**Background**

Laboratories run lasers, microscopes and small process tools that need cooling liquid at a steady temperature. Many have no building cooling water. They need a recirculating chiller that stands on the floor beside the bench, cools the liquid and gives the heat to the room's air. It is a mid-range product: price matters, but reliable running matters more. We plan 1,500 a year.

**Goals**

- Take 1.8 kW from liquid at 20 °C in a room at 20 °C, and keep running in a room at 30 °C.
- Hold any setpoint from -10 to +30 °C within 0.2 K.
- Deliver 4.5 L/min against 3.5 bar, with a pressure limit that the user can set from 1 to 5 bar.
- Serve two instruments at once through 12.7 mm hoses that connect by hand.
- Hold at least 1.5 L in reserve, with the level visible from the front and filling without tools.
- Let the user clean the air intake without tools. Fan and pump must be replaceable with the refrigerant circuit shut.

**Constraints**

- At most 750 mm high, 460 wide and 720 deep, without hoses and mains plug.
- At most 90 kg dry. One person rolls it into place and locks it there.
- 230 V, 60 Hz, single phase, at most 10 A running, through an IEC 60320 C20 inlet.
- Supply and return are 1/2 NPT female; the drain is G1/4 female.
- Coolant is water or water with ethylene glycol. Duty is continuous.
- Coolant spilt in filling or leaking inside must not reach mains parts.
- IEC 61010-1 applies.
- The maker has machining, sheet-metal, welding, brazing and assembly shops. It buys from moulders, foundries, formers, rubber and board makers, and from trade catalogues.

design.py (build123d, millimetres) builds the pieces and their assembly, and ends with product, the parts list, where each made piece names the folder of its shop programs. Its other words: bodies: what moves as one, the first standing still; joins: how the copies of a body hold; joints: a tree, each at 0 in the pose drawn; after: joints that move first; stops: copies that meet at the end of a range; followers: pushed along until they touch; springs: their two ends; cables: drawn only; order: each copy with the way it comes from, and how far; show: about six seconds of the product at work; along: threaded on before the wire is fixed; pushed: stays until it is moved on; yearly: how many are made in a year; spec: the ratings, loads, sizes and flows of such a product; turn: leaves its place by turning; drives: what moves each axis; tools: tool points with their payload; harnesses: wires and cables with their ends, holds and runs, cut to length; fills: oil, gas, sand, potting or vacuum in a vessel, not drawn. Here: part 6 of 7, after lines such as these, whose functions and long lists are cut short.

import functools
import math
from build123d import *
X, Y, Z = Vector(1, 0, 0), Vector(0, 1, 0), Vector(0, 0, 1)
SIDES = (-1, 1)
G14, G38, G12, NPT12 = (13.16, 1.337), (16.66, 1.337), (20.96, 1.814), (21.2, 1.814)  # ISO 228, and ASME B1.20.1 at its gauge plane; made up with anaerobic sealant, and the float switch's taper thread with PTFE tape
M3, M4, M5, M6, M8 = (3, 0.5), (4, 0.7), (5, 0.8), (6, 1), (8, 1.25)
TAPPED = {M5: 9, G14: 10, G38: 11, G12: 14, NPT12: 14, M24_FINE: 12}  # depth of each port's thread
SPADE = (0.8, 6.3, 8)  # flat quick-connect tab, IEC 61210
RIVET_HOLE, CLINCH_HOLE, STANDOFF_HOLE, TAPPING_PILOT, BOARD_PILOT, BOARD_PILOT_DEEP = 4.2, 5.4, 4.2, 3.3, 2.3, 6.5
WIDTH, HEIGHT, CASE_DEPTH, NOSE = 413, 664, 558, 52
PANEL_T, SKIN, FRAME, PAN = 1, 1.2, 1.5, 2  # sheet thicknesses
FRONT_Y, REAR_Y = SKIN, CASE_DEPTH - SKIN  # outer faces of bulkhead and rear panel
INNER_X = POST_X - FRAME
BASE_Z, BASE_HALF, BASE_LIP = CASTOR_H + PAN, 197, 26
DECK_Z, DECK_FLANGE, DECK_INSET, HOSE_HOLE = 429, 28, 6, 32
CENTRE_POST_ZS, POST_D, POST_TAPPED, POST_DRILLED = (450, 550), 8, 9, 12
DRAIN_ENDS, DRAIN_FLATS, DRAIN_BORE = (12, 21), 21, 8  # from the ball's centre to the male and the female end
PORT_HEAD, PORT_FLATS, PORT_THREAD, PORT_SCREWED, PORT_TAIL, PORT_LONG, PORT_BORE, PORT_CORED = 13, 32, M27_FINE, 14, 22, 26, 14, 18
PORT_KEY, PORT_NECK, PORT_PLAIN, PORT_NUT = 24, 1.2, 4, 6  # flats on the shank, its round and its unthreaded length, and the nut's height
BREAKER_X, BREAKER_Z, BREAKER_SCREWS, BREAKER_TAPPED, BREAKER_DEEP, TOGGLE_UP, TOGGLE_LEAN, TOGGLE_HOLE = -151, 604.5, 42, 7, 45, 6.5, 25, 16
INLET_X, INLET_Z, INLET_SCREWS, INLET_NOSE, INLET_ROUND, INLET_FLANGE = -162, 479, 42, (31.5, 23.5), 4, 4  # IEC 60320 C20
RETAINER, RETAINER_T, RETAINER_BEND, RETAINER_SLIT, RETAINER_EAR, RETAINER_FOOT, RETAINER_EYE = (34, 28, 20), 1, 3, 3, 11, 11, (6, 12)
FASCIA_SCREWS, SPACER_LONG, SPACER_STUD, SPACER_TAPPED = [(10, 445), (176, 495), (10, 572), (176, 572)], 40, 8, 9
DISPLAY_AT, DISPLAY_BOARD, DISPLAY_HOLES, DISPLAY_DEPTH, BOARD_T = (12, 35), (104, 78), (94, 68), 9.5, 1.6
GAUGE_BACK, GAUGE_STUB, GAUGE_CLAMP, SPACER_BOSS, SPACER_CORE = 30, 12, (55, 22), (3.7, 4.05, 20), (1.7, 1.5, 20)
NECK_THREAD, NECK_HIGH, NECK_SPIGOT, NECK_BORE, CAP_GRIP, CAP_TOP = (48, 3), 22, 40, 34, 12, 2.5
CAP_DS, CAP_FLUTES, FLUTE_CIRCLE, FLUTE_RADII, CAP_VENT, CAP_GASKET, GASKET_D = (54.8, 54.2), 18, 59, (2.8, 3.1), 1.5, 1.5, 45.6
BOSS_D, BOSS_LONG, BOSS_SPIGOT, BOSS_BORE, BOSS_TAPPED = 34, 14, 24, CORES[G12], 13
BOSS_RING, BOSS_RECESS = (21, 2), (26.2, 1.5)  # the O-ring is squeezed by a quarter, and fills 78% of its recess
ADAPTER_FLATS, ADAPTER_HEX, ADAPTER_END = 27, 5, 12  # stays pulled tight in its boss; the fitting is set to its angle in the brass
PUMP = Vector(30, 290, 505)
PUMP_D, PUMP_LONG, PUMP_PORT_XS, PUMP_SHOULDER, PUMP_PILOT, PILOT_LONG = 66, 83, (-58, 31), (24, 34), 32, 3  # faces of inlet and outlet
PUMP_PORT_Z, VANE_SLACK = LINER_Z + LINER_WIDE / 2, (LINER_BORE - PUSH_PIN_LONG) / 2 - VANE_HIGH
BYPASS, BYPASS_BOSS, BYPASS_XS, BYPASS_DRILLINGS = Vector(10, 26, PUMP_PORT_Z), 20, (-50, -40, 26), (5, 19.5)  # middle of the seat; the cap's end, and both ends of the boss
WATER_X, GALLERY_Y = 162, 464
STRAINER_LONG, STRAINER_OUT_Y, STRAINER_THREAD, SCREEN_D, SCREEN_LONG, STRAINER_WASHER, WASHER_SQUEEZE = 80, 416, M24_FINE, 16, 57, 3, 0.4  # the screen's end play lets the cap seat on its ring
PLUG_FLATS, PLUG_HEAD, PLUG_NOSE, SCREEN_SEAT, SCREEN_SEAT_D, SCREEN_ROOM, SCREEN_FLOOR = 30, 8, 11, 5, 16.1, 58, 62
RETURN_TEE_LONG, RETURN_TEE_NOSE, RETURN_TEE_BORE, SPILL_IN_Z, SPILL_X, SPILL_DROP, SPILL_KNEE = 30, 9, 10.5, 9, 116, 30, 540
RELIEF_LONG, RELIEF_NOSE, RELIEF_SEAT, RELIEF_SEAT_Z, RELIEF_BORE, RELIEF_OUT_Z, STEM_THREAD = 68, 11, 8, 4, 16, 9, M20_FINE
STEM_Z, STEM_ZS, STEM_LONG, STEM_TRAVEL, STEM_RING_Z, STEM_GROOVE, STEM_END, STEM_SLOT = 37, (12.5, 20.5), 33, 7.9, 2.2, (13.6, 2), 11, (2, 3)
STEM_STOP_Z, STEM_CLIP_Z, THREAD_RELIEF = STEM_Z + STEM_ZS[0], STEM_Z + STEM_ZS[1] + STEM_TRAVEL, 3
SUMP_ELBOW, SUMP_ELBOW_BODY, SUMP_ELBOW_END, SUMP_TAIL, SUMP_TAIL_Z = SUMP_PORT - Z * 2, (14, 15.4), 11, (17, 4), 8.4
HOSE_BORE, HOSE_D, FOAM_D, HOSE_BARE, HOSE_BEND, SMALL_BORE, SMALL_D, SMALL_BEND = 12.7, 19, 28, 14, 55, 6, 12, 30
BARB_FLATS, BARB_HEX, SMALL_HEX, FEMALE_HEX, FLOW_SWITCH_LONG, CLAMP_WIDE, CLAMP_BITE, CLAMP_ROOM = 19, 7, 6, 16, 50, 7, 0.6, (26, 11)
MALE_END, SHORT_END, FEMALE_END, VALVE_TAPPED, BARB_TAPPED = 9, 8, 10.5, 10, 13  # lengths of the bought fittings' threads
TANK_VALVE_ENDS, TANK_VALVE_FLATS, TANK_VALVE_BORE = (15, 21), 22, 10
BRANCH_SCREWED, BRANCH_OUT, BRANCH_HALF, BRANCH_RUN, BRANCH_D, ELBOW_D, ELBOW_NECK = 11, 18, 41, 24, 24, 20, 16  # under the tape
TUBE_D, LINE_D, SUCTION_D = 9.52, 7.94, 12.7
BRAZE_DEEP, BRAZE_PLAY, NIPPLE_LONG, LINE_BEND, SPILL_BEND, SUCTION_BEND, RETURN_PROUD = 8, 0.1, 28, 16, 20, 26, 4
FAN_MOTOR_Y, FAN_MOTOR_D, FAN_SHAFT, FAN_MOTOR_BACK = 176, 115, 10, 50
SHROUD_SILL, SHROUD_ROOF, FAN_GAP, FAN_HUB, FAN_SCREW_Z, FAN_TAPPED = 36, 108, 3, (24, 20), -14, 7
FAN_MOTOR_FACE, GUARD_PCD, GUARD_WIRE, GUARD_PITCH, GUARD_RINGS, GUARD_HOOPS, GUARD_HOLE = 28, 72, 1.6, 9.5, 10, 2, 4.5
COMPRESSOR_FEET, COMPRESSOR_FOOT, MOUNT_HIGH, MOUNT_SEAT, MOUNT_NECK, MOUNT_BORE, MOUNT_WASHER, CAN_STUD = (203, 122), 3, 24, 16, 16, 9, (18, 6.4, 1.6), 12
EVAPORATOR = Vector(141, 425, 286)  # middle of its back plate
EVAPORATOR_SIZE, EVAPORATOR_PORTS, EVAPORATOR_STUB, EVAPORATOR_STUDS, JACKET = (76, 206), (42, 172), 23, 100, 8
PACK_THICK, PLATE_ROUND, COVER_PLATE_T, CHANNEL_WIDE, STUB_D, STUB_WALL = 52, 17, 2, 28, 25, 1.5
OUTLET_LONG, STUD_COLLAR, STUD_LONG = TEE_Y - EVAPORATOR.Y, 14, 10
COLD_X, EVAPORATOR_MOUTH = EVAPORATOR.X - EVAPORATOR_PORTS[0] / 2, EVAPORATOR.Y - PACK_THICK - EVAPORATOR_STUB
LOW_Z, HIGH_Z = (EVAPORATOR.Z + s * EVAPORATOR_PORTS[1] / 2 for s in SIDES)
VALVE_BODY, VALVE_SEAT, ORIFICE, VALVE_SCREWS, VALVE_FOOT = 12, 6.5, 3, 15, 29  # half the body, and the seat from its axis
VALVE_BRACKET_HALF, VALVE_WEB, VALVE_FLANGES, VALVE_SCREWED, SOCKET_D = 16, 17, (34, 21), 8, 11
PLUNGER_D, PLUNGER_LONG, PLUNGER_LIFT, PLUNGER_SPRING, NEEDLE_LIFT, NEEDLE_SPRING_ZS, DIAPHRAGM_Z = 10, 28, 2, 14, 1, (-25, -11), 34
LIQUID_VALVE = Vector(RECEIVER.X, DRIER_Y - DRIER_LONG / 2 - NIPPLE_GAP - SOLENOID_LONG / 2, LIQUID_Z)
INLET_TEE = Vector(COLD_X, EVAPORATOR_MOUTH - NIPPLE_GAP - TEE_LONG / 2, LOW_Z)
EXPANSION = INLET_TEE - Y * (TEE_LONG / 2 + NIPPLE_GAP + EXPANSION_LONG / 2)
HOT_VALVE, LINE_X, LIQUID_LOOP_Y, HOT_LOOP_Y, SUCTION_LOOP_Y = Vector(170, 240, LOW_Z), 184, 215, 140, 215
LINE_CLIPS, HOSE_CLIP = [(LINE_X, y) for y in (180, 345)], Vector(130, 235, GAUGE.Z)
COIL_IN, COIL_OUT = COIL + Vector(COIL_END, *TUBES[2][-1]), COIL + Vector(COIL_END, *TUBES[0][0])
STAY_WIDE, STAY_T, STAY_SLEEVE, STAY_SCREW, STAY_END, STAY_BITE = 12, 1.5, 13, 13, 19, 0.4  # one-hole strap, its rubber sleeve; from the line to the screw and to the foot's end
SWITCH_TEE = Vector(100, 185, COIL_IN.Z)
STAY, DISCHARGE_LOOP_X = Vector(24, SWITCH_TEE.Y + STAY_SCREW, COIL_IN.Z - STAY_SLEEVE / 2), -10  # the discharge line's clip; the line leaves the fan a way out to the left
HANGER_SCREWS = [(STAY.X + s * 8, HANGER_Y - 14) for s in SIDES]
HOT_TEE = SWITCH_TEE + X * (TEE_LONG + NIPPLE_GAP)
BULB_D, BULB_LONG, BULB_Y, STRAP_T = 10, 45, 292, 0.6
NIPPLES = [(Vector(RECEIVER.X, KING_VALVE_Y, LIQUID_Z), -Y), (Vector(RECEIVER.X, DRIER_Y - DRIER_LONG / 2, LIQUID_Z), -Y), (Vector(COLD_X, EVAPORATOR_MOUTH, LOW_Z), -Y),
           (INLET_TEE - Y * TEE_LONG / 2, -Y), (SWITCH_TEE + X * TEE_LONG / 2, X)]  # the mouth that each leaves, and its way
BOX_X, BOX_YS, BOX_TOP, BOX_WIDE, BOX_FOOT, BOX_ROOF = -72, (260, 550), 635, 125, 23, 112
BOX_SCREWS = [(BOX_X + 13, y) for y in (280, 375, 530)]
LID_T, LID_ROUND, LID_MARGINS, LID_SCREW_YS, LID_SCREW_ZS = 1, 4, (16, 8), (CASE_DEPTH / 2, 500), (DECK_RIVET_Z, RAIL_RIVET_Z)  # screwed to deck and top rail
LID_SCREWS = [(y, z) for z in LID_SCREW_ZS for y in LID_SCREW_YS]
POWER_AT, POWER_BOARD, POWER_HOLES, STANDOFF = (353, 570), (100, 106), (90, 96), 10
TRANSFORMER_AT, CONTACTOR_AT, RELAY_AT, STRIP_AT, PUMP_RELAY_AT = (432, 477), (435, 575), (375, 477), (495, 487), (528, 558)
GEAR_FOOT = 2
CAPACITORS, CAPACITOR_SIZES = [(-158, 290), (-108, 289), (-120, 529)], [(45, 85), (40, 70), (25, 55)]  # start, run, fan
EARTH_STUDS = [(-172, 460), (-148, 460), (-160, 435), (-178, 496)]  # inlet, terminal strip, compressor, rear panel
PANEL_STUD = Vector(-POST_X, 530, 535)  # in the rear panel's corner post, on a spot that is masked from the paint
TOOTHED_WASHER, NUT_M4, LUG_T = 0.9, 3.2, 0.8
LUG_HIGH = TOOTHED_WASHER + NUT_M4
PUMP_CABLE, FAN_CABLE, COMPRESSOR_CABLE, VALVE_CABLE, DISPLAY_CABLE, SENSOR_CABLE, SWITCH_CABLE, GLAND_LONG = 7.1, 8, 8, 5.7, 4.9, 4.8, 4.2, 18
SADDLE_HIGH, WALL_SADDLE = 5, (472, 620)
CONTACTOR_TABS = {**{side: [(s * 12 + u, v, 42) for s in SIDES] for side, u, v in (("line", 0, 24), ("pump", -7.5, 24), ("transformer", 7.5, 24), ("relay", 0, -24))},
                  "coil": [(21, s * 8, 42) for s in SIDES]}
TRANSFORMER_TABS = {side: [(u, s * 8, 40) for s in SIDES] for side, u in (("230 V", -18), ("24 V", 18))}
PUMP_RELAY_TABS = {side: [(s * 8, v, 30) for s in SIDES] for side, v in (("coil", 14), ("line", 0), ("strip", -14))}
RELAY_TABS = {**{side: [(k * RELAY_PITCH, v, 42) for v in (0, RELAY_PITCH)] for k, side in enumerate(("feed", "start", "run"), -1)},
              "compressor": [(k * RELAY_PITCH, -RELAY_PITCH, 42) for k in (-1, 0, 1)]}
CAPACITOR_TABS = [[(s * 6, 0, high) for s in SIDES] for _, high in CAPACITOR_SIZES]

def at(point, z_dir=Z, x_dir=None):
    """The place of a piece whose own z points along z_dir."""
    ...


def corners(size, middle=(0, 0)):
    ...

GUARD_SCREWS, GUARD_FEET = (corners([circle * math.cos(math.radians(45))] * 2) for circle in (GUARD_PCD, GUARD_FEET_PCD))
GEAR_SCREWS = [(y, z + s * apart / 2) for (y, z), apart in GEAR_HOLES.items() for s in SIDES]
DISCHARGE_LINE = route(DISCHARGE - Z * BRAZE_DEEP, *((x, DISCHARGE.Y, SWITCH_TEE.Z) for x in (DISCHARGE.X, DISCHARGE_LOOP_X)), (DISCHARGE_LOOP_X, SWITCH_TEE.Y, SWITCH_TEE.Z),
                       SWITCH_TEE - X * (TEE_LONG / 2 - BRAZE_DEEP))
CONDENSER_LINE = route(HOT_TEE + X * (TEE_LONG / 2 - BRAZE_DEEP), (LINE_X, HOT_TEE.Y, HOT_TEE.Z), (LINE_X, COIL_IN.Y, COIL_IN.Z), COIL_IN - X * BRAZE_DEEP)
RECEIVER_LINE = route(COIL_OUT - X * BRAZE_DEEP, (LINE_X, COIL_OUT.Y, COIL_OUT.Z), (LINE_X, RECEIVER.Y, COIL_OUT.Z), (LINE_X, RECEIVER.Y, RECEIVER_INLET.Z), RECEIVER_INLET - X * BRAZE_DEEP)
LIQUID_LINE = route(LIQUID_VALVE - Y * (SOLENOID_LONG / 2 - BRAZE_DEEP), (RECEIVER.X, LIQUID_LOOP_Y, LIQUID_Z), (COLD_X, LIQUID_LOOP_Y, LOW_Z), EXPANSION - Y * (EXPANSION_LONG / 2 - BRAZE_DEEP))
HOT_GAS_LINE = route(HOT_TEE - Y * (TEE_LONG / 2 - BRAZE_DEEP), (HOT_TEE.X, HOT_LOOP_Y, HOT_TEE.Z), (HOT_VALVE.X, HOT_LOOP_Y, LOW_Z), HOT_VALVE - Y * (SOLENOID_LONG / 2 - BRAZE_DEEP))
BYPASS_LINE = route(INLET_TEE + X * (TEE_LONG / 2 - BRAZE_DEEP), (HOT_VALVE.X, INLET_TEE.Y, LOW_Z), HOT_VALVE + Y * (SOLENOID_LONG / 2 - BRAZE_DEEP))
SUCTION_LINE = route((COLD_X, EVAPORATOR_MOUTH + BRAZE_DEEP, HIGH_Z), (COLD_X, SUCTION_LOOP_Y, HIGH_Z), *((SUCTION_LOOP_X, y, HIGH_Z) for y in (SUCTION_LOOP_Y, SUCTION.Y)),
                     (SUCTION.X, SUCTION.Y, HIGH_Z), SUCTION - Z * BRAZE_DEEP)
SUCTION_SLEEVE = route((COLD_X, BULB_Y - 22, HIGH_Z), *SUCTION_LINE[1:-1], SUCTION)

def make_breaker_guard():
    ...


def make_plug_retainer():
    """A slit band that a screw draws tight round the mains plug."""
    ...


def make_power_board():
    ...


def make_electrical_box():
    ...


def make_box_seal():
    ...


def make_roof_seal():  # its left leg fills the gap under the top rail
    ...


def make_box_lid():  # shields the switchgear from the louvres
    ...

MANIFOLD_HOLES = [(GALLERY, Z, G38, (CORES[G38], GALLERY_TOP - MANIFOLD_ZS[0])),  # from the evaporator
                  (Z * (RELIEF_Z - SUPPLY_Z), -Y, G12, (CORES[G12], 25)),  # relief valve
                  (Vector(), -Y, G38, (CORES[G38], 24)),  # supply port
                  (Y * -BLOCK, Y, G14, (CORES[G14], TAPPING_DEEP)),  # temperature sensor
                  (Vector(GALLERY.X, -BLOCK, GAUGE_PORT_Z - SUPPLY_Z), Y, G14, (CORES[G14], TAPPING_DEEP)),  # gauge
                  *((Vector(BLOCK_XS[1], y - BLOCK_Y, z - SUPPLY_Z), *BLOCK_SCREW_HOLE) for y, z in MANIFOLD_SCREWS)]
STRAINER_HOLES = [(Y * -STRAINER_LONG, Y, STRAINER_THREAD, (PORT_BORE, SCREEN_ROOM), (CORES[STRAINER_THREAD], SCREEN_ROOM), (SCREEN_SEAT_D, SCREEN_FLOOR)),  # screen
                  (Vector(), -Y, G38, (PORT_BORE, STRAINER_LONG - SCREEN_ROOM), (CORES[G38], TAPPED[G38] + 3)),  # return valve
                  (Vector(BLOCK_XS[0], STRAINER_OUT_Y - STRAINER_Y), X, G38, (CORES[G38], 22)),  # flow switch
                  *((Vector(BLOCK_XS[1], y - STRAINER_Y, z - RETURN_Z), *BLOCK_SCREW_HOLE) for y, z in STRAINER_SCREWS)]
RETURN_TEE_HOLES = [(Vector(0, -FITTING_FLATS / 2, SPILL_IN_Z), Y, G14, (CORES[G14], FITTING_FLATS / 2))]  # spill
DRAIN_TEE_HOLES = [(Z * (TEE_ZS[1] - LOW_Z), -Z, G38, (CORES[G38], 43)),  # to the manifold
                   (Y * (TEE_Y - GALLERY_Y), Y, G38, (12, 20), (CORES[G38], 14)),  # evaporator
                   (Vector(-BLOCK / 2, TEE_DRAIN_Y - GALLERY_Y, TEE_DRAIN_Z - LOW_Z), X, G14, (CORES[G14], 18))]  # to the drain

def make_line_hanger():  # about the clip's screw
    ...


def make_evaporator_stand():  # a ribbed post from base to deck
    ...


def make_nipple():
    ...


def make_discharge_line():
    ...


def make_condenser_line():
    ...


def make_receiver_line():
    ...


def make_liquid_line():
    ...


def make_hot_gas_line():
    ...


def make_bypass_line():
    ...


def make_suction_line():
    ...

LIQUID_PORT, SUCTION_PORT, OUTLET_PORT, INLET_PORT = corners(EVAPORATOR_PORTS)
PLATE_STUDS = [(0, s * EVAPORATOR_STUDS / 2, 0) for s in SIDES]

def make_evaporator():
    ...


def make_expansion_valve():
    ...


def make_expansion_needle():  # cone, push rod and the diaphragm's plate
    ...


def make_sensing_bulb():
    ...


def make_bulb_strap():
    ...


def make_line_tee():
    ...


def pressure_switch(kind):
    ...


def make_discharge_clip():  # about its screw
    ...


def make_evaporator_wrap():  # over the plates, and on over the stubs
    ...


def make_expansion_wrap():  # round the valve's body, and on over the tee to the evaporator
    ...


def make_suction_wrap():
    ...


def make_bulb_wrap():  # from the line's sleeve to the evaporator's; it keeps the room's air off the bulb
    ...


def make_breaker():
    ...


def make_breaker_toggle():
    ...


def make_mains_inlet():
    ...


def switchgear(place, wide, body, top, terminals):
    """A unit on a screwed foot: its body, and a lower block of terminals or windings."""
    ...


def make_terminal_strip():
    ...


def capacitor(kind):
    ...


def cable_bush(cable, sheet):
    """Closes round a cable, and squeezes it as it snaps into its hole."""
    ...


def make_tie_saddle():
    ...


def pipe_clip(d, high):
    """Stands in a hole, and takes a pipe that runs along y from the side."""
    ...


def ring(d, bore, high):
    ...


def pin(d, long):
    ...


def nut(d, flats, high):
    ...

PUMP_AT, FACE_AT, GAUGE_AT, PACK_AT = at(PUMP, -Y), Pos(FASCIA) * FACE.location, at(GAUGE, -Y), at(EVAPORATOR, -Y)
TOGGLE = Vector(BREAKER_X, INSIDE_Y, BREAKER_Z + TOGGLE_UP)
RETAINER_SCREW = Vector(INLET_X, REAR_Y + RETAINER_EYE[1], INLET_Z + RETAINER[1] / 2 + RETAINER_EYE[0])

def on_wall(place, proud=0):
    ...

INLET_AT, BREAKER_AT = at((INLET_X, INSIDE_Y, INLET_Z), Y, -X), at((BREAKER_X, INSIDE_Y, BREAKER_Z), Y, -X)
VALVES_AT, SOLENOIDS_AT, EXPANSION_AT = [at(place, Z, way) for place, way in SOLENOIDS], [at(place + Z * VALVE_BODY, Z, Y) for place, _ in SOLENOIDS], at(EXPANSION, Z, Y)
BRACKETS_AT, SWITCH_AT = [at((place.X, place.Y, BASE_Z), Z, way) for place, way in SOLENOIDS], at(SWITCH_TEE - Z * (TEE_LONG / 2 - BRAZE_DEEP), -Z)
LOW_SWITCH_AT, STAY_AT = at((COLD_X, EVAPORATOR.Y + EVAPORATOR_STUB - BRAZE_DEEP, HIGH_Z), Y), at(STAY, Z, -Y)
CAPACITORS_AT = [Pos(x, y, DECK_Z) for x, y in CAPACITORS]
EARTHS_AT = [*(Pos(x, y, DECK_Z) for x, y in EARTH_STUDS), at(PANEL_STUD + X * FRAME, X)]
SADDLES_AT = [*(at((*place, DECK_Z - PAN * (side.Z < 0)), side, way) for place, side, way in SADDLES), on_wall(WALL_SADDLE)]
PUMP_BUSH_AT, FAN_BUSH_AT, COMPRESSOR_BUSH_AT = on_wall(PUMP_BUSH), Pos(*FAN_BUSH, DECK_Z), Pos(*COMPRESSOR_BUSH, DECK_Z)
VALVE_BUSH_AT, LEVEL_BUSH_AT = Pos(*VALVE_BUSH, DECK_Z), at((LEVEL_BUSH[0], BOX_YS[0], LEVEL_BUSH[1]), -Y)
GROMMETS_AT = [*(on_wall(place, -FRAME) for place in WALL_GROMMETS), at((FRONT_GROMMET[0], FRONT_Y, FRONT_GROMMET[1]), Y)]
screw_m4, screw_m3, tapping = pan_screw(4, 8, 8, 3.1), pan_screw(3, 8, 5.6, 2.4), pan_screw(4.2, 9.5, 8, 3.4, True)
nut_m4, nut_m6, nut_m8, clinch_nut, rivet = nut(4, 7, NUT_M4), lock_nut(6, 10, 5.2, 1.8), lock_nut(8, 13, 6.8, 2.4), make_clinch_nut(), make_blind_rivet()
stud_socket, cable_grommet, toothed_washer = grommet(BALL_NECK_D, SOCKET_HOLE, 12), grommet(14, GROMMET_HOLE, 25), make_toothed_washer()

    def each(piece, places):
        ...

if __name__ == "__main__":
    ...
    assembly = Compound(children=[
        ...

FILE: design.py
        EXPANSION_AT * make_expansion_valve(),  # Expansion valve-1
        EXPANSION_AT * make_expansion_needle(),  # Expansion needle-1
        EXPANSION_AT * make_expansion_wrap(),  # Expansion wrap-1
        EXPANSION_AT * Pos(0, 0, NEEDLE_SPRING_ZS[0]) * ring(7.4, 5, NEEDLE_SPRING_ZS[1] - NEEDLE_SPRING_ZS[0]),  # Superheat spring-1
        Pos(EXPANSION) * make_sensing_bulb(),  # Sensing bulb-1
        at((COLD_X, BULB_Y + BULB_LONG / 2, HIGH_Z), Y) * make_bulb_strap(),  # Bulb strap-1
        at((COLD_X, BULB_Y + BULB_LONG / 2, HIGH_Z), Y) * make_bulb_wrap(),  # Bulb wrap-1
        *each(make_line_tee(), [at(SWITCH_TEE, -Z), at(HOT_TEE, -Y), at(INLET_TEE, X)]),  # Line tee
        SWITCH_AT * pressure_switch(0),  # Pressure switch-1
        *each(make_nipple(), [at(mouth - way * BRAZE_DEEP, way) for mouth, way in NIPPLES]),  # Nipple
        Pos(DISCHARGE_LINE[0]) * make_discharge_line(),  # Discharge line-1
        STAY_AT * make_discharge_clip(),  # Discharge clip-1
        STAY_AT * at((STAY_SCREW, -STAY_WIDE / 2, STAY_SLEEVE / 2), Y) * ring(STAY_SLEEVE, LINE_D, STAY_WIDE),  # Discharge sleeve-1
        STAY_AT * Pos(0, 0, STAY_T) * tapping,  # Discharge clip screw-1
        Pos(STAY) * make_line_hanger(),  # Line hanger-1
        *each(tapping, [Pos(x, y, DECK_Z) for x, y in HANGER_SCREWS]),  # Hanger screw
        Pos(CONDENSER_LINE[0]) * make_condenser_line(),  # Condenser line-1
        Pos(RECEIVER_LINE[0]) * make_receiver_line(),  # Receiver line-1
        *each(pipe_clip(LINE_D, COIL_OUT.Z - BASE_Z), [Pos(x, y, BASE_Z) for x, y in LINE_CLIPS]),  # Line clip
        Pos(LIQUID_LINE[0]) * make_liquid_line(),  # Liquid line-1
        Pos(HOT_GAS_LINE[0]) * make_hot_gas_line(),  # Hot gas line-1
        Pos(BYPASS_LINE[0]) * make_bypass_line(),  # Bypass line-1
        Pos(SUCTION_LINE[0]) * make_suction_line(),  # Suction line-1
        Pos(SUCTION_SLEEVE[0]) * make_suction_wrap(),  # Suction wrap-1
        PACK_AT * make_evaporator(),  # Evaporator-1
        LOW_SWITCH_AT * pressure_switch(1),  # Low pressure switch-1
        PACK_AT * make_evaporator_wrap(),  # Evaporator wrap-1
        Pos(EVAPORATOR + Y * JACKET) * make_evaporator_stand(),  # Evaporator stand-1
        *each(nut_m6, [at(EVAPORATOR + Vector(0, JACKET + PAN, s * EVAPORATOR_STUDS / 2), Y) for s in SIDES]),  # Evaporator nut

        Pos(BOX_X, 0, DECK_Z) * make_electrical_box(),  # Electrical box-1
        Pos(BOX_X, 0, DECK_Z) * make_box_seal(),  # Box seal-1
        Pos(BOX_X, 0, BOX_TOP) * make_roof_seal(),  # Roof seal-1
        *each(tapping, [Pos(x, y, DECK_Z + FRAME) for x, y in BOX_SCREWS]),  # Box screw
        Pos(-INNER_X, 0, 0) * make_box_lid(),  # Box lid-1
        *each(tapping, [at((-INNER_X - LID_T, y, z), -X) for y, z in LID_SCREWS]),  # Box lid screw
        *each(ring(STANDOFF_HOLE, 3, STANDOFF), [on_wall(place, -FRAME) for place in corners(POWER_HOLES, POWER_AT)]),  # Standoff

        on_wall(POWER_AT, STANDOFF - FRAME) * make_power_board(),  # Power board-1
        *each(screw_m3, [on_wall(place, STANDOFF - FRAME + BOARD_T) for place in corners(POWER_HOLES, POWER_AT)]),  # Power board screw
        on_wall(TRANSFORMER_AT) * switchgear(TRANSFORMER_AT, 26, (22, 57, 49), (46, 37, 40), TRANSFORMER_TABS),  # Transformer-1
        on_wall(CONTACTOR_AT) * switchgear(CONTACTOR_AT, 50, (32, 34, 62), (48, 58, 42), CONTACTOR_TABS),  # Contactor-1
        on_wall(PUMP_RELAY_AT) * switchgear(PUMP_RELAY_AT, 18, (30, 42, 30), (34, 46, 24), PUMP_RELAY_TABS),  # Pump relay-1
        on_wall(RELAY_AT) * switchgear(RELAY_AT, 20, (40, 40, 42), (46, 46, 34), RELAY_TABS),  # Start relay-1
        on_wall(STRIP_AT) * make_terminal_strip(),  # Terminal strip-1
        *each(tapping, [on_wall(place, GEAR_FOOT) for place in GEAR_SCREWS]),  # Switchgear screw
        CAPACITORS_AT[0] * capacitor(0),  # Start capacitor-1
        CAPACITORS_AT[1] * capacitor(1),  # Run capacitor-1
        CAPACITORS_AT[2] * capacitor(2),  # Fan capacitor-1
        *each(nut_m8, [at((x, y, DECK_Z - PAN), -Z) for x, y in CAPACITORS]),  # Capacitor nut
        *each(pin(4, 16), [*(Pos(x, y, DECK_Z - PAN) for x, y in EARTH_STUDS), at(PANEL_STUD, X)]),  # Earth stud
        *each(toothed_washer, EARTHS_AT),  # Toothed washer
        *each(nut_m4, [place * Pos(0, 0, z) for z in (TOOTHED_WASHER, LUG_HIGH + LUG_T) for place in EARTHS_AT]),  # Earth nut
        *each(cable_grommet, GROMMETS_AT),  # Cable grommet
        PUMP_BUSH_AT * cable_bush(PUMP_CABLE, FRAME),  # Pump cable bush-1
        FAN_BUSH_AT * cable_bush(FAN_CABLE, PAN),  # Fan cable bush-1
        COMPRESSOR_BUSH_AT * cable_bush(COMPRESSOR_CABLE, PAN),  # Compressor cable bush-1
        VALVE_BUSH_AT * cable_bush(VALVE_CABLE, PAN),  # Valve cable bush-1
        LEVEL_BUSH_AT * cable_bush(SWITCH_CABLE, FRAME),  # Level cable bush-1
        *each(make_tie_saddle(), SADDLES_AT),  # Tie saddle
        BREAKER_AT * make_breaker(),  # Breaker-1
        at(TOGGLE, Y, -X) * Rot(TOGGLE_LEAN, 0, 0) * make_breaker_toggle(),  # Breaker toggle-1
        at((BREAKER_X, REAR_Y, BREAKER_Z), Y, -X) * make_breaker_guard(),  # Breaker guard-1
        *each(screw_m3, [at((BREAKER_X, REAR_Y + PAN, BREAKER_Z + s * BREAKER_SCREWS / 2), Y) for s in SIDES]),  # Breaker screw
        INLET_AT * make_mains_inlet(),  # Mains inlet-1
        at((INLET_X, REAR_Y, INLET_Z), Y, -X) * make_plug_retainer(),  # Plug retainer-1
        *each(screw_m3, [at((INLET_X + s * INLET_SCREWS / 2, REAR_Y + RETAINER_T, INLET_Z), Y) for s in SIDES]),  # Inlet screw
        at(RETAINER_SCREW + X * (RETAINER_SLIT / 2 + RETAINER_T), X) * screw_m3,  # Retainer screw-1
        at(RETAINER_SCREW - X * (RETAINER_SLIT / 2 + RETAINER_T), -X) * nut(3, 5.5, 2.4),  # Retainer nut-1
    ])


# ---- Product
PAINT, GALVANISED, DC01 = "#d4d4cc paint", "galvanised steel DX51D", "steel DC01"


def made(name, material, finish, *threads):
    return {name: {"folder": name.lower().replace(" ", "_"), "material": material, "finish": finish, **({"threads": list(threads)} if threads else {})}}


def bought(name, material, finish, grams, *threads, **more):
    return {"bought": name, "material": material, "finish": finish, "grams": grams, **({"threads": list(threads)} if threads else {}), **more}


def standard(size, *names):
    return {name: {"bought": size} for name in names}


def thread(is_male, size, start, long, way=Z):
    start = Vector(start) if hasattr(start, "__iter__") else Z * start
    return {"male": is_male, "d": size[0], "pitch": size[1], "from": start, "to": start + way * long}


male, female = functools.partial(thread, True), functools.partial(thread, False)


def port_threads(holes):
    return [female(size, mouth, TAPPED[size], way) for mouth, way, size, *_ in holes if size]


def copies(name, count, first=1):
    return [f"{name}-{k}" for k in range(first, first + count)]


def put(names, *moves):
    """A step of the order; the moves lead from the place outward."""
    names = [name if name[0] == "@" or name[-1].isdigit() else f"{name}-1" for name in ([names] if isinstance(names, str) else names)]
    if len(moves) == 1:
        return {"put": names, "from": moves[0].normalized(), "travel": moves[0].length}
    return {"put": names, **({"path": moves} if moves else {})}


def locked(name, count, move, first=1):
    """Two steps: toothed washers, and their screws."""
    return [put(copies(f"{name} {piece}", count, first), move) for piece in ("washer", "screw")]


def laid(names, how):
    return {**put(names), "in_place": how}


def group(name, *steps):
    return {"group": name, "steps": list(steps)}


def joint(name, kind, point, axis, on="frame", **more):
    return {"name": name, "type": kind, "on": on, "moves": name, "at": point, "axis": axis, **more}


def chain(how, *names):
    return [[a, b, how] for a, b in zip(names, names[1:])]


def spades(unit, place, feet, way=Z):
    """An end of a harness: insulated receptacles on those tabs of a unit."""
    pins = [(place * Pos(Vector(p) + way * SPADE[2] / 2)).position for p in feet]
    return {"on": unit, "by": "spade 6.3", "at": sum(pins, Vector()) / len(pins), "out": (place * at(Vector(), way)).z_axis.direction, "pins": {str(k): p for k, p in enumerate(pins, 1)}}


def lead(unit, place, foot, way=Z, long=0):
    mouth = place * at(foot + way * long, way)
    return {"on": unit, "by": "lead", "at": mouth.position, "out": mouth.z_axis.direction}


def lug(stud, way):
    seat = EARTHS_AT[stud - 1] * Pos(0, 0, LUG_HIGH)
    return {"on": f"Earth stud-{stud}", "by": "ring M4", "at": seat.position, "out": way, "row": seat.z_axis.direction}


def header(ref):
    return {"board": "Power board-1", "ref": ref}


def tied(saddle, d):
    place = SADDLES_AT[saddle - 1] * Pos(0, 0, SADDLE_HIGH + d / 2)
    return {f"tie {saddle}": {"tie": f"Tie saddle-{saddle}", "at": place.position, "along": place.x_axis.direction}}


def gripped(unit, place):
    return {"bush": {"by": f"{unit} cable bush-1", "at": place.position, "along": place.z_axis.direction, "after": f"{unit} cable bush-1"}}


def through(grommet, way=1):
    return [(GROMMETS_AT[grommet - 1] * Pos(0, 0, s * way * 8)).position for s in SIDES]


def link(name, one, other, way, nets, mm2, amps=0, pins=(1, 2), **cover):
    """Single wires from one end to the other; way has their free length and the points that they are led through."""
    return {"name": name, "after": WIRED, "ends": {"a": one, "b": other}, "runs": [{"via": ["a", *way, "b"], **cover}],
            "wires": [[net, f"a.{k}", f"b.{pin}", f"{mm2} mm2 {COLOURS[net]}", amps] for k, (net, pin) in enumerate(zip(nets, pins), 1)]}


def cable(kind, d, one, other, nets, amps, pins=range(1, 9)):
    return {"kind": kind, "d": d, "from": one, "to": other, "cores": [[net, str(k), str(pin), COLOURS[net], amps * (net != "PE")] for k, (net, pin) in enumerate(zip(nets, pins), 1)]}


inlet_tabs, breaker_tabs = functools.partial(spades, "Mains inlet-1", INLET_AT, way=-Z), functools.partial(spades, "Breaker-1", BREAKER_AT, way=-Z)
strip_tabs = functools.partial(spades, "Terminal strip-1", on_wall(STRIP_AT))
CONTACTOR, TRANSFORMER, RELAY, PUMP_RELAY = ({side: spades(unit, on_wall(place), feet) for side, feet in terminals.items()} for unit, place, terminals in (
    ("Contactor-1", CONTACTOR_AT, CONTACTOR_TABS), ("Transformer-1", TRANSFORMER_AT, TRANSFORMER_TABS), ("Start relay-1", RELAY_AT, RELAY_TABS),
    ("Pump relay-1", PUMP_RELAY_AT, PUMP_RELAY_TABS)))
CANS = {kind: spades(f"{kind} capacitor-1", place, feet) for kind, place, feet in zip(("Start", "Run", "Fan"), CAPACITORS_AT, CAPACITOR_TABS)}
COLOURS = {net: colour for colour, nets in {
    "brown": "L L1 L2 L3", "blue": "N N1 N2 N3", "green-yellow": "PE", "black": "AUX FAN_AUX GND", "grey": "START BEEP LOW_CUT", "red": "24V_IN 24V +5V RTD_B", "yellow": "LOAD PUMP_COIL", "green": "KEYS",
    "violet": "COIL", "orange": "HOT_GAS", "white": "LIQUID RTD_A CLOCK LEVEL FLOW", "pink": "CUT_OUT DATA"}.items() for net in nets.split()}
WIRED, COMPRESSOR_NETS, FAN_NETS = "Motor nut-4", ["N2", "L2", "AUX"], ["N3", "L3", "FAN_AUX"]
CASTOR = "swivel castor, top plate 77 x 67, 75 x 25 rubber, 60 kg"
BRAKE_CASTOR = "swivel castor with side brake and long pedal, top plate 77 x 67, 75 x 25 rubber, 60 kg"
VANE_PUMP = "clamp-on rotary vane pump, brass and carbon, 3.5 cm3 a turn, 17 bar, G3/8, with 100 mesh inlet strainer and bypass valve set to 8 bar"
MOTOR = "capacitor motor 230 V 60 Hz 250 W, 1725 rpm, 48 frame with band-clamp hub, ball bearings, thermal protector and lead"
FAN_MOTOR = "mains fan motor 230 V 60 Hz 40 W, 1550 rpm, d 115, shaft 10 mm, with thermal protector and lead"
DIAL = "back-entry panel pressure gauge 50 with bezel, 0 to 10 bar, G1/4"
TANK_VALVE = "mini ball valve G3/8, male to female, lever, PTFE seats, 15 bar"
DRAIN_VALVE = "three-way mini ball valve G1/4, T bore with bottom entry, all open or all shut, lever, PTFE seats, 15 bar"
SOLENOID_VALVE = "refrigerant solenoid valve with push-on coil 24 V AC 9 W, closed at rest, orifice 3, 5/16 inch brazing ends"
EXPANSION_VALVE = "thermostatic expansion valve R134a 2.5 kW with capillary and bulb"
BREAKER = "two-pole magnetic circuit breaker and main switch 250 V 12 A, motor delay, toggle"
COUPLING = "thumb-latch quick coupling, 9.5 bore, hose 12.7"
FOAM_TAPE = "self-adhesive closed-cell foam insulating tape"
INSIDE_HOSES, THIN_HOSES = ["Suction hose", "Pump hose", "Supply hose", "Return hose"], ["Gauge hose", "Drain hose", "Tank hose", "Drip hose"]
OUTSIDE_HOSES = ["Inner supply hose", "Outer supply hose", "Inner return hose", "Outer return hose"]
WRAPS = {"Suction": ("Suction line-1", 16), "Evaporator": ("Evaporator-1", 47), "Supply": ("Branch tee-1", 8), "Return": ("Branch tee-2", 8), "Bulb": ("Suction line-1", 3),  # what each covers, and its grams
         "Manifold": ("Supply manifold-1", 5), "Drain tee": ("Drain tee-1", 3), "Pump": ("Pump body-1", 16), "Tank": ("Tank-1", 35), "Strainer": ("Strainer body-1", 4),
         "Relief": ("Relief body-1", 2), "Spill": ("Spill pipe-1", 6), "Flow switch": ("Flow switch-1", 3), "Expansion": ("Expansion valve-1", 3),
         "Key plate": ("Key plate-1", 3), "Strainer cap": ("Strainer cap-1", 1)}
LIKE_WRAPS = {"Port": (copies("Port pipe", 2), 2), "Valve": (copies("Tank valve", 2), 1), "Adapter": (copies("Tank adapter", 3), 0.3), "Barb": (copies("Barb", 8), 0.6)}
UNDER_COVER = copies("Cover stud", 2) + copies("Hatch bracket", 2) + copies("Hatch ledge", 2)
PLUNGERS = {"liquid valve": LIQUID_VALVE, "hot gas valve": HOT_VALVE}
ROTOR_MIDDLE, PACK_IN, PACK_OUT = PUMP - Y * PUMP_PORT_Z, Vector(WATER_X, EVAPORATOR.Y - PACK_THICK - 5, HIGH_Z), Vector(WATER_X, EVAPORATOR.Y + 5, LOW_Z)
STEM_TURN = 360 * STEM_TRAVEL / STEM_THREAD[1]
BYPASS_AT = (PUMP_AT * Pos(BYPASS)).position

product = {
    "name": "Recirculating laboratory chiller",
    "yearly": 1500,
    "pieces": {
        **{k: v for name in ("Base pan", "Deck", "Cross beam", "Top rail", "End plate", "Shroud", "Line hanger", "Evaporator stand", "Tank bracket", "Gauge clamp", "Electrical box",
                             "Liquid valve bracket", "Hot gas valve bracket", "Carrier plate") for k, v in made(name, GALVANISED, "zinc steel").items()},
        **{k: v for name in ("Bulkhead", "Rear panel", "Right panel", "Left panel", "Access plate", "Top cover", "Hatch", "Hatch arm", "Hatch bracket", "Hatch ledge", "Grille", "Centre cover",
                             "Breaker guard", "Plug retainer") for k, v in made(name, DC01, PAINT).items()},
        **{k: v for name in ("Hairpin", "Return bend", "Nipple", "Discharge line", "Condenser line", "Receiver line", "Liquid line", "Hot gas line", "Bypass line", "Suction line", "Spill pipe", "Port pipe")
           for k, v in made(name, "copper", "copper").items()},
        **made("Drain bracket", DC01, "black paint"),
        **made("Grille post", "mild steel S235", PAINT),
        **made("Cover stud", "mild steel S235", PAINT),
        **made("Centre post", "mild steel S235", PAINT, female(M4, NOSE, -POST_TAPPED)),
        **made("Fascia", "ABS V0", "#cdcdbb plastic"),
        **made("Overlay", "PET", "#124c9c plastic"),
        **made("Display window", "acrylic", "#202024 plastic"),
        **made("Key mat", "silicone", "#e8ecf2 plastic"),
        **made("Display board", "FR4", "green plastic"),
        **made("Power board", "FR4", "green plastic"),
        **made("Tank", "HDPE", "#bcc3d2 plastic"),
        **made("Filler neck", "HDPE", "#dfe2e6 plastic", male(NECK_THREAD, NECK_HIGH, -CAP_GRIP - 3)),
        **made("Tank boss", "HDPE", "#dfe2e6 plastic", female(G12, BOSS_LONG - BOSS_RECESS[1], BOSS_RECESS[1] - BOSS_TAPPED)),
        **made("Tank spigot", "HDPE", "#dfe2e6 plastic"),
        **made("Tank cap", "PA6", "black plastic", female(NECK_THREAD, -CAP_GASKET, -CAP_GRIP)),
        **made("Cap gasket", "rubber EPDM", "black rubber"),
        **made("Key plate", "stainless steel 304", "stainless"),
        **made("Port", "brass C360", "brass", male(PORT_THREAD, -PORT_PLAIN, PORT_PLAIN - PORT_SCREWED), female(NPT12, PORT_HEAD, -TAPPED[NPT12])),
        **made("Supply manifold", "brass C360", "brass", *port_threads(MANIFOLD_HOLES)),
        **made("Relief body", "brass C360", "brass", male(G12, 0, -RELIEF_NOSE), female(STEM_THREAD, STEM_STOP_Z + THREAD_RELIEF, STEM_CLIP_Z - STEM_STOP_Z - THREAD_RELIEF)),
        **made("Poppet", "brass C360", "brass"),
        **made("Relief spring", "stainless steel 304", "stainless"),
        **made("Relief stem", "brass C360", "brass", male(STEM_THREAD, STEM_ZS[0], STEM_ZS[1] - STEM_ZS[0])),
        **made("Strainer body", "brass C360", "brass", *port_threads(STRAINER_HOLES)),
        **made("Strainer cap", "brass C360", "brass", male(STRAINER_THREAD, 0, -PLUG_NOSE)),
        **made("Return tee", "brass C360", "brass", male(G38, 0, -RETURN_TEE_NOSE), female(G38, RETURN_TEE_LONG, -TAPPED[G38]), *port_threads(RETURN_TEE_HOLES)),
        **made("Drain tee", "brass C360", "brass", *port_threads(DRAIN_TEE_HOLES)),
        **made("Fin pack", "aluminium 1050-H14", "aluminium"),
        **made("Box lid", "PC V0", "black plastic"),
        **made("Tank lug", "HDPE", "#dfe2e6 plastic"),
        **made("Drip tray", "HDPE", "black plastic"),

        **standard("ISO7045 M4x8", "Upper panel screw", "Access screw", "Top cover screw", "Centre cover screw", "Fascia screw", "Valve screw", "Lug screw"),
        **standard("ISO7045 M4x10", "Band screw"),
        **standard("ISO7045 M4x12", "Guard screw"),
        **standard("ISO4017 M4x8", "Lower panel screw"),  # a spanner reaches them between panel and floor
        **standard("ISO7045 M3x8", "Power board screw", "Breaker screw", "Inlet screw", "Retainer screw"),
        **standard("TAPPING 4.2x9.5", "Tank screw", "Drain screw", "Condenser screw", "Shroud screw", "Box screw", "Box lid screw", "Switchgear screw", "Valve bracket screw",
                   "Carrier screw", "Stand screw", "Discharge clip screw", "Hanger screw"),
        **standard("TAPPING 4.2x19", "Tray screw"),
        **standard("TAPPING 2.9x9.5", "Display screw"),
        **standard("ISO7045 M5x12", "Block screw"),
        **standard("ISO4017 M4x12", "Fan unit screw"),
        **standard("ISO4026 M5x8", "Fan set screw"),
        **standard("STUD M8x15", "Castor stud"),
        **standard("STUD M6x12", "Stand stud"),
        **standard("STUD M6x15", "Motor stud"),
        **standard("STUD M6x38", "Compressor stud"),
        **standard("STUD M4x16", "Earth stud"),
        **standard("ISO7040 M8", "Castor nut", "Receiver nut", "Capacitor nut"),
        **standard("ISO7040 M6", "Motor nut", "Stand nut", "Compressor nut", "Evaporator nut"),
        **standard("ISO4032 M4", "Earth nut"),
        **standard("ISO10511 M4", "Band nut"),
        **standard("ISO4032 M3", "Retainer nut"),
        **standard("CLINCH M4", "Base clinch nut", "Rail clinch nut", "Rear clinch nut", "Shroud clinch nut"),
        **standard("INSERT M4x6", "Lug insert"),
        **standard("STANDOFF M3x10", "Standoff"),
        **standard("RIVET 3x35", "Hinge rivet"),
        "Stem O-ring": {"bought": "ORING 13.3x1.5", "material": "rubber FKM"},
        "Tank O-ring": {"bought": "ORING 21x2", "material": "rubber EPDM"},
        **{name: bought("steel blind rivet 4 x 8, dome, zinc steel, grip 2.5 to 4.5", "mild steel", "zinc steel", 1.3, set=True) for name in ("Front rivet", "Rear rivet", "Deck rivet", "Rail rivet", "Beam rivet")},
        **{name: bought("rubber ball-stud socket for an 8 mm hole", "rubber EPDM", "black rubber", 0.6) for name in ("Cover socket", "Grille socket")},
        "Fascia spacer": bought("hexagon spacer 7 x 40, M4 inside, thread-forming stud 4 x 8", "mild steel", "zinc steel", 13, male((4, -1.8), 0, -SPACER_STUD), female(M4, SPACER_LONG, -SPACER_TAPPED)),
        "Cable grommet": bought("rubber grommet, hole 20, bore 14", "rubber EPDM", "black rubber", 2),
        "Hose grommet": bought("rubber grommet, hole 32, bore 28", "rubber EPDM", "black rubber", 2.2),
        "Drip grommet": bought("rubber grommet, hole 16, bore 12", "rubber EPDM", "black rubber", 1),
        **{name: bought(f"push-in clip for a pipe of {d:g}, side entry, hole 4.8", "PA6", "black plastic", grams) for name, d, grams in (("Line clip", LINE_D, 0.7), ("Hose clip", SMALL_D, 1.3))},
        "Tank hose clip": bought("push-in stand-off clip for a pipe of 12, 34 high, hole 4.8", "PA6", "black plastic", 1.7),
        "Discharge clip": bought("one-hole pipe strap 12, zinc steel 12 x 1.5", "zinc steel", "zinc steel", 6),
        "Discharge sleeve": bought("silicone sleeve 8 x 13, cut to length", "silicone", "#9c4a34 plastic", 1.2),
        "Block spacer": bought("nylon spacer washer 15 x 5.3 x 3", "PA6", "white plastic", 0.5),
        "Tray spacer": bought("round spacer M4 x 10, bore 4.3, outside 8, nylon", "PA6", "white plastic", 0.4),
        **{name: bought("self-adhesive closed-cell sealing strip 6 x 6, cut to length", "rubber EPDM", "black rubber", grams) for name, grams in (("Box seal", 8), ("Roof seal", 3.5))},
        **{f"{unit} cable bush": bought(f"snap-in strain relief bush, hole 16, round cable {d:g}", "PA6 V0", "black plastic", 2)
           for unit, d in (("Pump", PUMP_CABLE), ("Fan", FAN_CABLE), ("Compressor", COMPRESSOR_CABLE), ("Valve", VALVE_CABLE), ("Level", SWITCH_CABLE))},
        "Tie saddle": bought("push-in saddle for a cable tie, hole 4.8", "PA6", "white plastic", 0.6),
        **{f"{name} washer": bought("toothed lock washer DIN 6797 A 4.3", "spring steel", "zinc steel", 0.2) for name in ("Toothed", "Upper panel", "Lower panel", "Access", "Top cover", "Guard", "Fan unit", "Valve", "Lug")},
        "Castor plate": bought(CASTOR, "zinc steel", "zinc steel", 153),
        "Castor fork": bought(CASTOR, "zinc steel", "blackened steel", 194),
        "Castor wheel": bought(CASTOR, "rubber", "black rubber", 92),
        "Brake castor plate": bought(BRAKE_CASTOR, "zinc steel", "zinc steel", 153),
        "Brake castor fork": bought(BRAKE_CASTOR, "zinc steel", "blackened steel", 195),
        "Brake castor wheel": bought(BRAKE_CASTOR, "rubber", "black rubber", 92),
        "Brake pedal": bought(BRAKE_CASTOR, "zinc steel", "blackened steel", 61),
        "Gauge case": bought(DIAL, "stainless steel and brass", "chrome", 95, male(G14, -GAUGE_BACK, -GAUGE_STUB)),
        "Gauge dial": bought(DIAL, "aluminium", "#dcb47c paint", 2.4),
        "Gauge pointer": bought(DIAL, "aluminium", "black paint", 0.2),
        "Gauge window": bought(DIAL, "PC", "clear", 1.9),
        "Tank valve": bought(TANK_VALVE, "brass", "chrome", 90, male(G38, -TANK_VALVE_ENDS[0], -MALE_END), female(G38, TANK_VALVE_ENDS[1], -VALVE_TAPPED)),
        "Tank valve lever": bought(TANK_VALVE, "brass and nylon", "#34373c plastic", 14),
        "Tank adapter": bought("brass reducing bush, G1/2 male to G3/8 female, 27 across flats", "brass", "brass", 30, male(G12, 0, -ADAPTER_END), female(G38, ADAPTER_HEX, -TAPPED[G38])),
        "Drain valve": bought(DRAIN_VALVE, "brass", "chrome", 90, male(G14, -DRAIN_ENDS[0], -MALE_END), female(G14, DRAIN_ENDS[1], -VALVE_TAPPED), female(G14, Y * -DRAIN_ENDS[1], VALVE_TAPPED, Y)),
        "Drain lever": bought(DRAIN_VALVE, "brass and nylon", "#34373c plastic", 11),
        "Level switch": bought("side-entry float switch R3/8, reed contact 24 V", "PSU", "#d9c08a plastic", 20, male(G38, 0, -MALE_END)),
        "Flow switch": bought("inline flow switch G3/8, 1.9 L/min, reed contact 24 V", "brass", "brass", 170, male(G38, 0, -MALE_END), female(G38, FLOW_SWITCH_LONG, -FEMALE_END)),
        "Temperature sensor": bought("Pt100 screw-in temperature sensor G1/4, probe 3 x 18", "stainless steel 316", "stainless", 30, male(G14, 0, -SHORT_END)),
        "Pump motor": bought(MOTOR, "steel and copper", "#8a8d90 paint", 7000),
        "Pump motor shaft": bought(MOTOR, "steel", "steel", 160),
        "Pump body": bought(VANE_PUMP, "brass", "brass", 1550, *(female(G38, (x, 0, PUMP_PORT_Z), VALVE_TAPPED, X * -s) for x, s in zip(PUMP_PORT_XS, SIDES))),
        "Pump rotor": bought(VANE_PUMP, "stainless steel 303", "stainless", 120),
        "Vane": bought(VANE_PUMP, "graphite", "#303032 plastic", 0.6),
        "Push pin": bought(VANE_PUMP, "stainless steel 303", "stainless", 0.6),
        "Bypass poppet": bought(VANE_PUMP, "stainless steel 303", "stainless", 4.7),
        "Bypass spring": bought(VANE_PUMP, "stainless spring steel 301", "stainless", 3),
        "Coupling": bought("shear coupling for a clamp-on vane pump, tangs 12 x 6", "brass", "brass", 51),
        "Evaporator": bought("brazed plate heat exchanger 76 x 206, 20 plates, 30 bar, brazing sockets and G3/8, two M6 studs", "stainless steel 316 and copper", "stainless", 1700,
                             female(G38, (*INLET_PORT, PACK_THICK + EVAPORATOR_STUB), -TAPPED[G38]), male(G38, (*OUTLET_PORT, -OUTLET_LONG), -MALE_END),
                             *(male(M6, (u, v, -JACKET), -STUD_LONG) for u, v, _ in PLATE_STUDS)),
        "Band clamp": bought("V-band clamp 48", "stainless steel 304", "stainless", 13, flexible=True),
        "Stem circlip": bought("bore circlip DIN 472 20 x 1, stainless", "stainless spring steel 301", "stainless", 0.9, flexible=True),
        "Port nut": bought("brass bulkhead nut M27x1.5, 32 across flats", "brass", "brass", 16, female(PORT_THREAD, 0, PORT_NUT)),
        "Strainer screen": bought("strainer screen 16 x 57, 40 mesh", "stainless steel 304", "stainless", 5),
        "Strainer washer": bought("flat sealing ring 24 x 29 x 3", "rubber NBR", "black rubber", 0.7),
        "Barb": bought("hose barb fitting G3/8, hose 13 mm, straight, brass", "brass", "brass", 36.5, male(G38, 0, -SHORT_END)),
        "Small barb": bought("hose barb fitting G1/4, hose 6 mm, straight, brass", "brass", "brass", 22.7, male(G14, 0, -SHORT_END)),
        "Female barb": bought("female hose barb fitting G1/4, hose 6 mm, brass", "brass", "brass", 20, female(G14, 0, BARB_TAPPED)),
        "Port union": bought("brass compression fitting, G3/8 male to 5/8 inch tube", "brass", "brass", 80, male(G38, 0, -MALE_END)),
        "Sump elbow": bought("elbow hose barb fitting R1/4, hose 6 mm, brass", "brass", "brass", 37.1, male(G14, 0, -SUMP_ELBOW_END)),
        "Spill union": bought("brass compression fitting, G1/4 male to 3/8 inch tube", "brass", "brass", 35, male(G14, 0, -SHORT_END)),
        "Hose clamp": bought("ear clamp 19 x 7", "stainless steel 304", "stainless", 3, flexible=True),
        "Small hose clamp": bought("ear clamp 12 x 7", "stainless steel 304", "stainless", 2, flexible=True),
        **{name: bought("braided nitrile hose 12.7 x 19, 17 bar, in a foam sleeve, cut to length", "rubber NBR", "black rubber", grams, flexible=True)
           for name, grams in zip(INSIDE_HOSES + OUTSIDE_HOSES, (70, 80, 60, 150, 90, 90, 115, 115))},
        **{name: bought("braided nitrile hose 6 x 12, 20 bar, cut to length", "rubber NBR", "black rubber", grams, flexible=True) for name, grams in zip(THIN_HOSES, (55, 35, 80, 36))},
        **{f"{name} wrap": bought(FOAM_TAPE, "foam", "black rubber", grams) for name, (_, grams) in {**WRAPS, **LIKE_WRAPS}.items()},
        "Branch tee": bought("brass branch tee, 1/2 NPT male to two G3/8 female", "brass", "brass", 130, male(NPT12, 0, -BRANCH_SCREWED), *(female(G38, (s * BRANCH_RUN, 0, BRANCH_OUT), FEMALE_END, X * -s) for s in SIDES)),
        "Elbow barb": bought("elbow hose barb fitting R3/8, hose 12.7 mm, brass", "brass", "brass", 65, male(G38, (BRANCH_HALF - BRANCH_RUN, 0, 0), MALE_END, X)),
        "Quick coupling": bought(COUPLING, "PSU", "#efeadc plastic", 14),
        "Coupling latch": bought(COUPLING, "stainless steel 304", "stainless", 5),
        "Fan motor": bought(FAN_MOTOR, "steel shells with copper", "zinc steel", 2100, *(female(M4, (u, v, FAN_MOTOR_FACE), -FAN_TAPPED) for u, v in GUARD_SCREWS)),
        "Fan guard": bought("welded wire basket guard and motor mount for a fan of 280, screws on circles of 72 and 340", "mild steel", "black paint", 780),
        "Fan shaft": bought(FAN_MOTOR, "steel", "steel", 43),
        "Fan": bought("axial fan impeller 280, five aluminium blades, bore 10", "aluminium", "aluminium", 170, female(M5, (0, FAN_SHAFT / 2, FAN_SCREW_Z), (FAN_HUB[0] - FAN_SHAFT) / 2, Y)),
        "Compressor": bought("hermetic piston compressor R134a, 230 V 60 Hz 1100 W, 26 cm3, with thermal overload and lead", "steel, cast iron and copper", "black paint", 21000),
        "Compressor mount": bought("compressor mounting grommet 32 x 24", "rubber NR", "black rubber", 14),
        "Mount sleeve": bought("steel spacer sleeve 9 x 6.4 x 24", "mild steel", "zinc steel", 6),
        "Mount washer": bought("large washer ISO 7093 M6", "mild steel", "zinc steel", 2.8),
        "Receiver": bought("upright liquid receiver 0.4 L, 31 bar, with service valve", "mild steel", "black paint", 950, male(M8, 0, -CAN_STUD)),
        "Drier": bought("filter drier 50 cm3, 5/16 inch brazing ends", "copper", "copper", 150),
        "Solenoid valve": bought(SOLENOID_VALVE, "brass", "brass", 130, *(female(M4, (0, s * VALVE_SCREWS / 2, -VALVE_BODY), VALVE_SCREWED) for s in SIDES)),
        "Valve plunger": bought(SOLENOID_VALVE, "stainless steel 430", "stainless", 14),
        "Plunger spring": bought(SOLENOID_VALVE, "stainless spring steel 301", "stainless", 0.2),
        "Solenoid coil": bought(SOLENOID_VALVE, "copper in epoxy", "black plastic", 170),
        "Expansion valve": bought(EXPANSION_VALVE, "brass", "brass", 260),
        "Expansion needle": bought(EXPANSION_VALVE, "stainless steel 304", "stainless", 8),
        "Superheat spring": bought(EXPANSION_VALVE, "stainless spring steel 301", "stainless", 1.2),
        "Sensing bulb": bought(EXPANSION_VALVE, "copper", "copper", 25),
        "Bulb strap": bought("copper bulb strap 12 x 0.6", "copper", "copper", 5, flexible=True),
        "Line tee": bought("wrought copper tee 5/16 inch", "copper", "copper", 12),
        "Pressure switch": bought("cartridge high-pressure switch, opens at 19 bar, brazing tail", "copper", "brass", 55),
        "Low pressure switch": bought("cartridge low-pressure switch, opens at 0.1 bar, brazing tail", "copper", "brass", 50),
        "Transformer": bought("control transformer 230 V to 24 V, 40 VA, with thermal fuse", "steel and copper", "#55585c paint", 750),
        "Contactor": bought("two-pole contactor 25 A, coil 24 V AC", "bakelite and steel", "black plastic", 260),
        "Pump relay": bought("two-pole flange-mount power relay 25 A, coil 24 V AC", "PBT and copper", "black plastic", 90),
        "Start relay": bought("potential start relay 230 V", "bakelite and copper", "black plastic", 110),
        "Terminal strip": bought("barrier terminal strip, 4 poles of four 6.3 mm tabs, 300 V 20 A", "PBT and brass", "black plastic", 60),
        **{name: bought(f"motor {kind}, tags, M8 stud", "polypropylene", finish, grams, male(M8, 0, -CAN_STUD)) for name, kind, finish, grams in (
            ("Start capacitor", "start capacitor 88 uF 330 V with 15k bleed resistor, 45 x 85", "black plastic", 140), ("Run capacitor", "run capacitor 20 uF 450 V, 40 x 70", "white plastic", 95),
            ("Fan capacitor", "run capacitor 2 uF 450 V, 25 x 55", "white plastic", 30))},
        "Breaker": bought(BREAKER, "bakelite", "black plastic", 130, *(female(M3, (0, s * BREAKER_SCREWS / 2, 0), -BREAKER_TAPPED) for s in SIDES)),
        "Breaker toggle": bought(BREAKER, "PA6", "black plastic", 2),

        "Mains inlet": bought("IEC 60320 C20 appliance inlet, 16 A 250 V, rear mounted, 6.3 mm tabs", "PA6 V0", "black plastic", 25, *(female(M3, (s * INLET_SCREWS / 2, 0, 0), -INLET_FLANGE) for s in SIDES)),
    },
    "bodies": {
        "frame": ["Base pan-1"],
        "pump": ["Pump motor shaft-1", "Coupling-1", "Pump rotor-1"],
        **{f"vane pair {k}": [f"Vane-{k}", f"Push pin-{k}", f"Vane-{k + 2}"] for k in (1, 2)},  # three loose pieces that push each other
        "fan": ["Fan shaft-1", "Fan-1", "Fan set screw-1"],
        "hatch": ["Hatch-1", *copies("Hatch arm", 2)],
        "cap": ["Tank cap-1", "Cap gasket-1"],
        "grille": ["Grille-1", *copies("Grille post", 4)],
        "relief stem": ["Relief stem-1", "Stem O-ring-1"],
        "poppet": ["Poppet-1"],
        "bypass": ["Bypass poppet-1"],
        **{name: [f"Valve plunger-{k}"] for k, name in enumerate(PLUNGERS, 1)},
        "needle": ["Expansion needle-1"],
        "drain": ["Drain lever-1"],
        **{f"tank valve {k}": [f"Tank valve lever-{k}"] for k in (1, 2)},
        "pointer": ["Gauge pointer-1"],
        "breaker": ["Breaker toggle-1"],
        **{f"swivel {k}": [name] for k, name in enumerate(copies("Brake castor fork", 2) + copies("Castor fork", 2), 1)},
        **{f"wheel {k}": [name] for k, name in enumerate(copies("Brake castor wheel", 2) + copies("Castor wheel", 2), 1)},
        **{f"brake {k}": [f"Brake pedal-{k}"] for k in (1, 2)},
    },
    "joins": [
        *[[name, "Base pan-1", "press"] for name in copies("Castor stud", 16) + copies("Stand stud", 2) + copies("Compressor stud", 4) + copies("Base clinch nut", 4)],
        *[[name, "Deck-1", "press"] for name in copies("Motor stud", 4) + copies("Earth stud", 4)],
        *[[name, "Rear panel-1", "press"] for name in copies("Rear clinch nut", 10) + ["Earth stud-5"]],
        *[[f"Rail clinch nut-{k + 1}", f"Top rail-{k // 2 + 1}", "press"] for k in range(4)],
        *[[name, "Shroud-1", "press"] for name in copies("Shroud clinch nut", 4)],
        *[[f"Lug insert-{k}", f"Tank lug-{k}", "press"] for k in (1, 2)],  # set with heat
        *[[name, "Electrical box-1", "press"] for name in copies("Standoff", 4)],
        *[[name, "Bulkhead-1", "snap"] for name in copies("Grille socket", 4) + copies("Cover socket", 2) + ["Cable grommet-3"]],
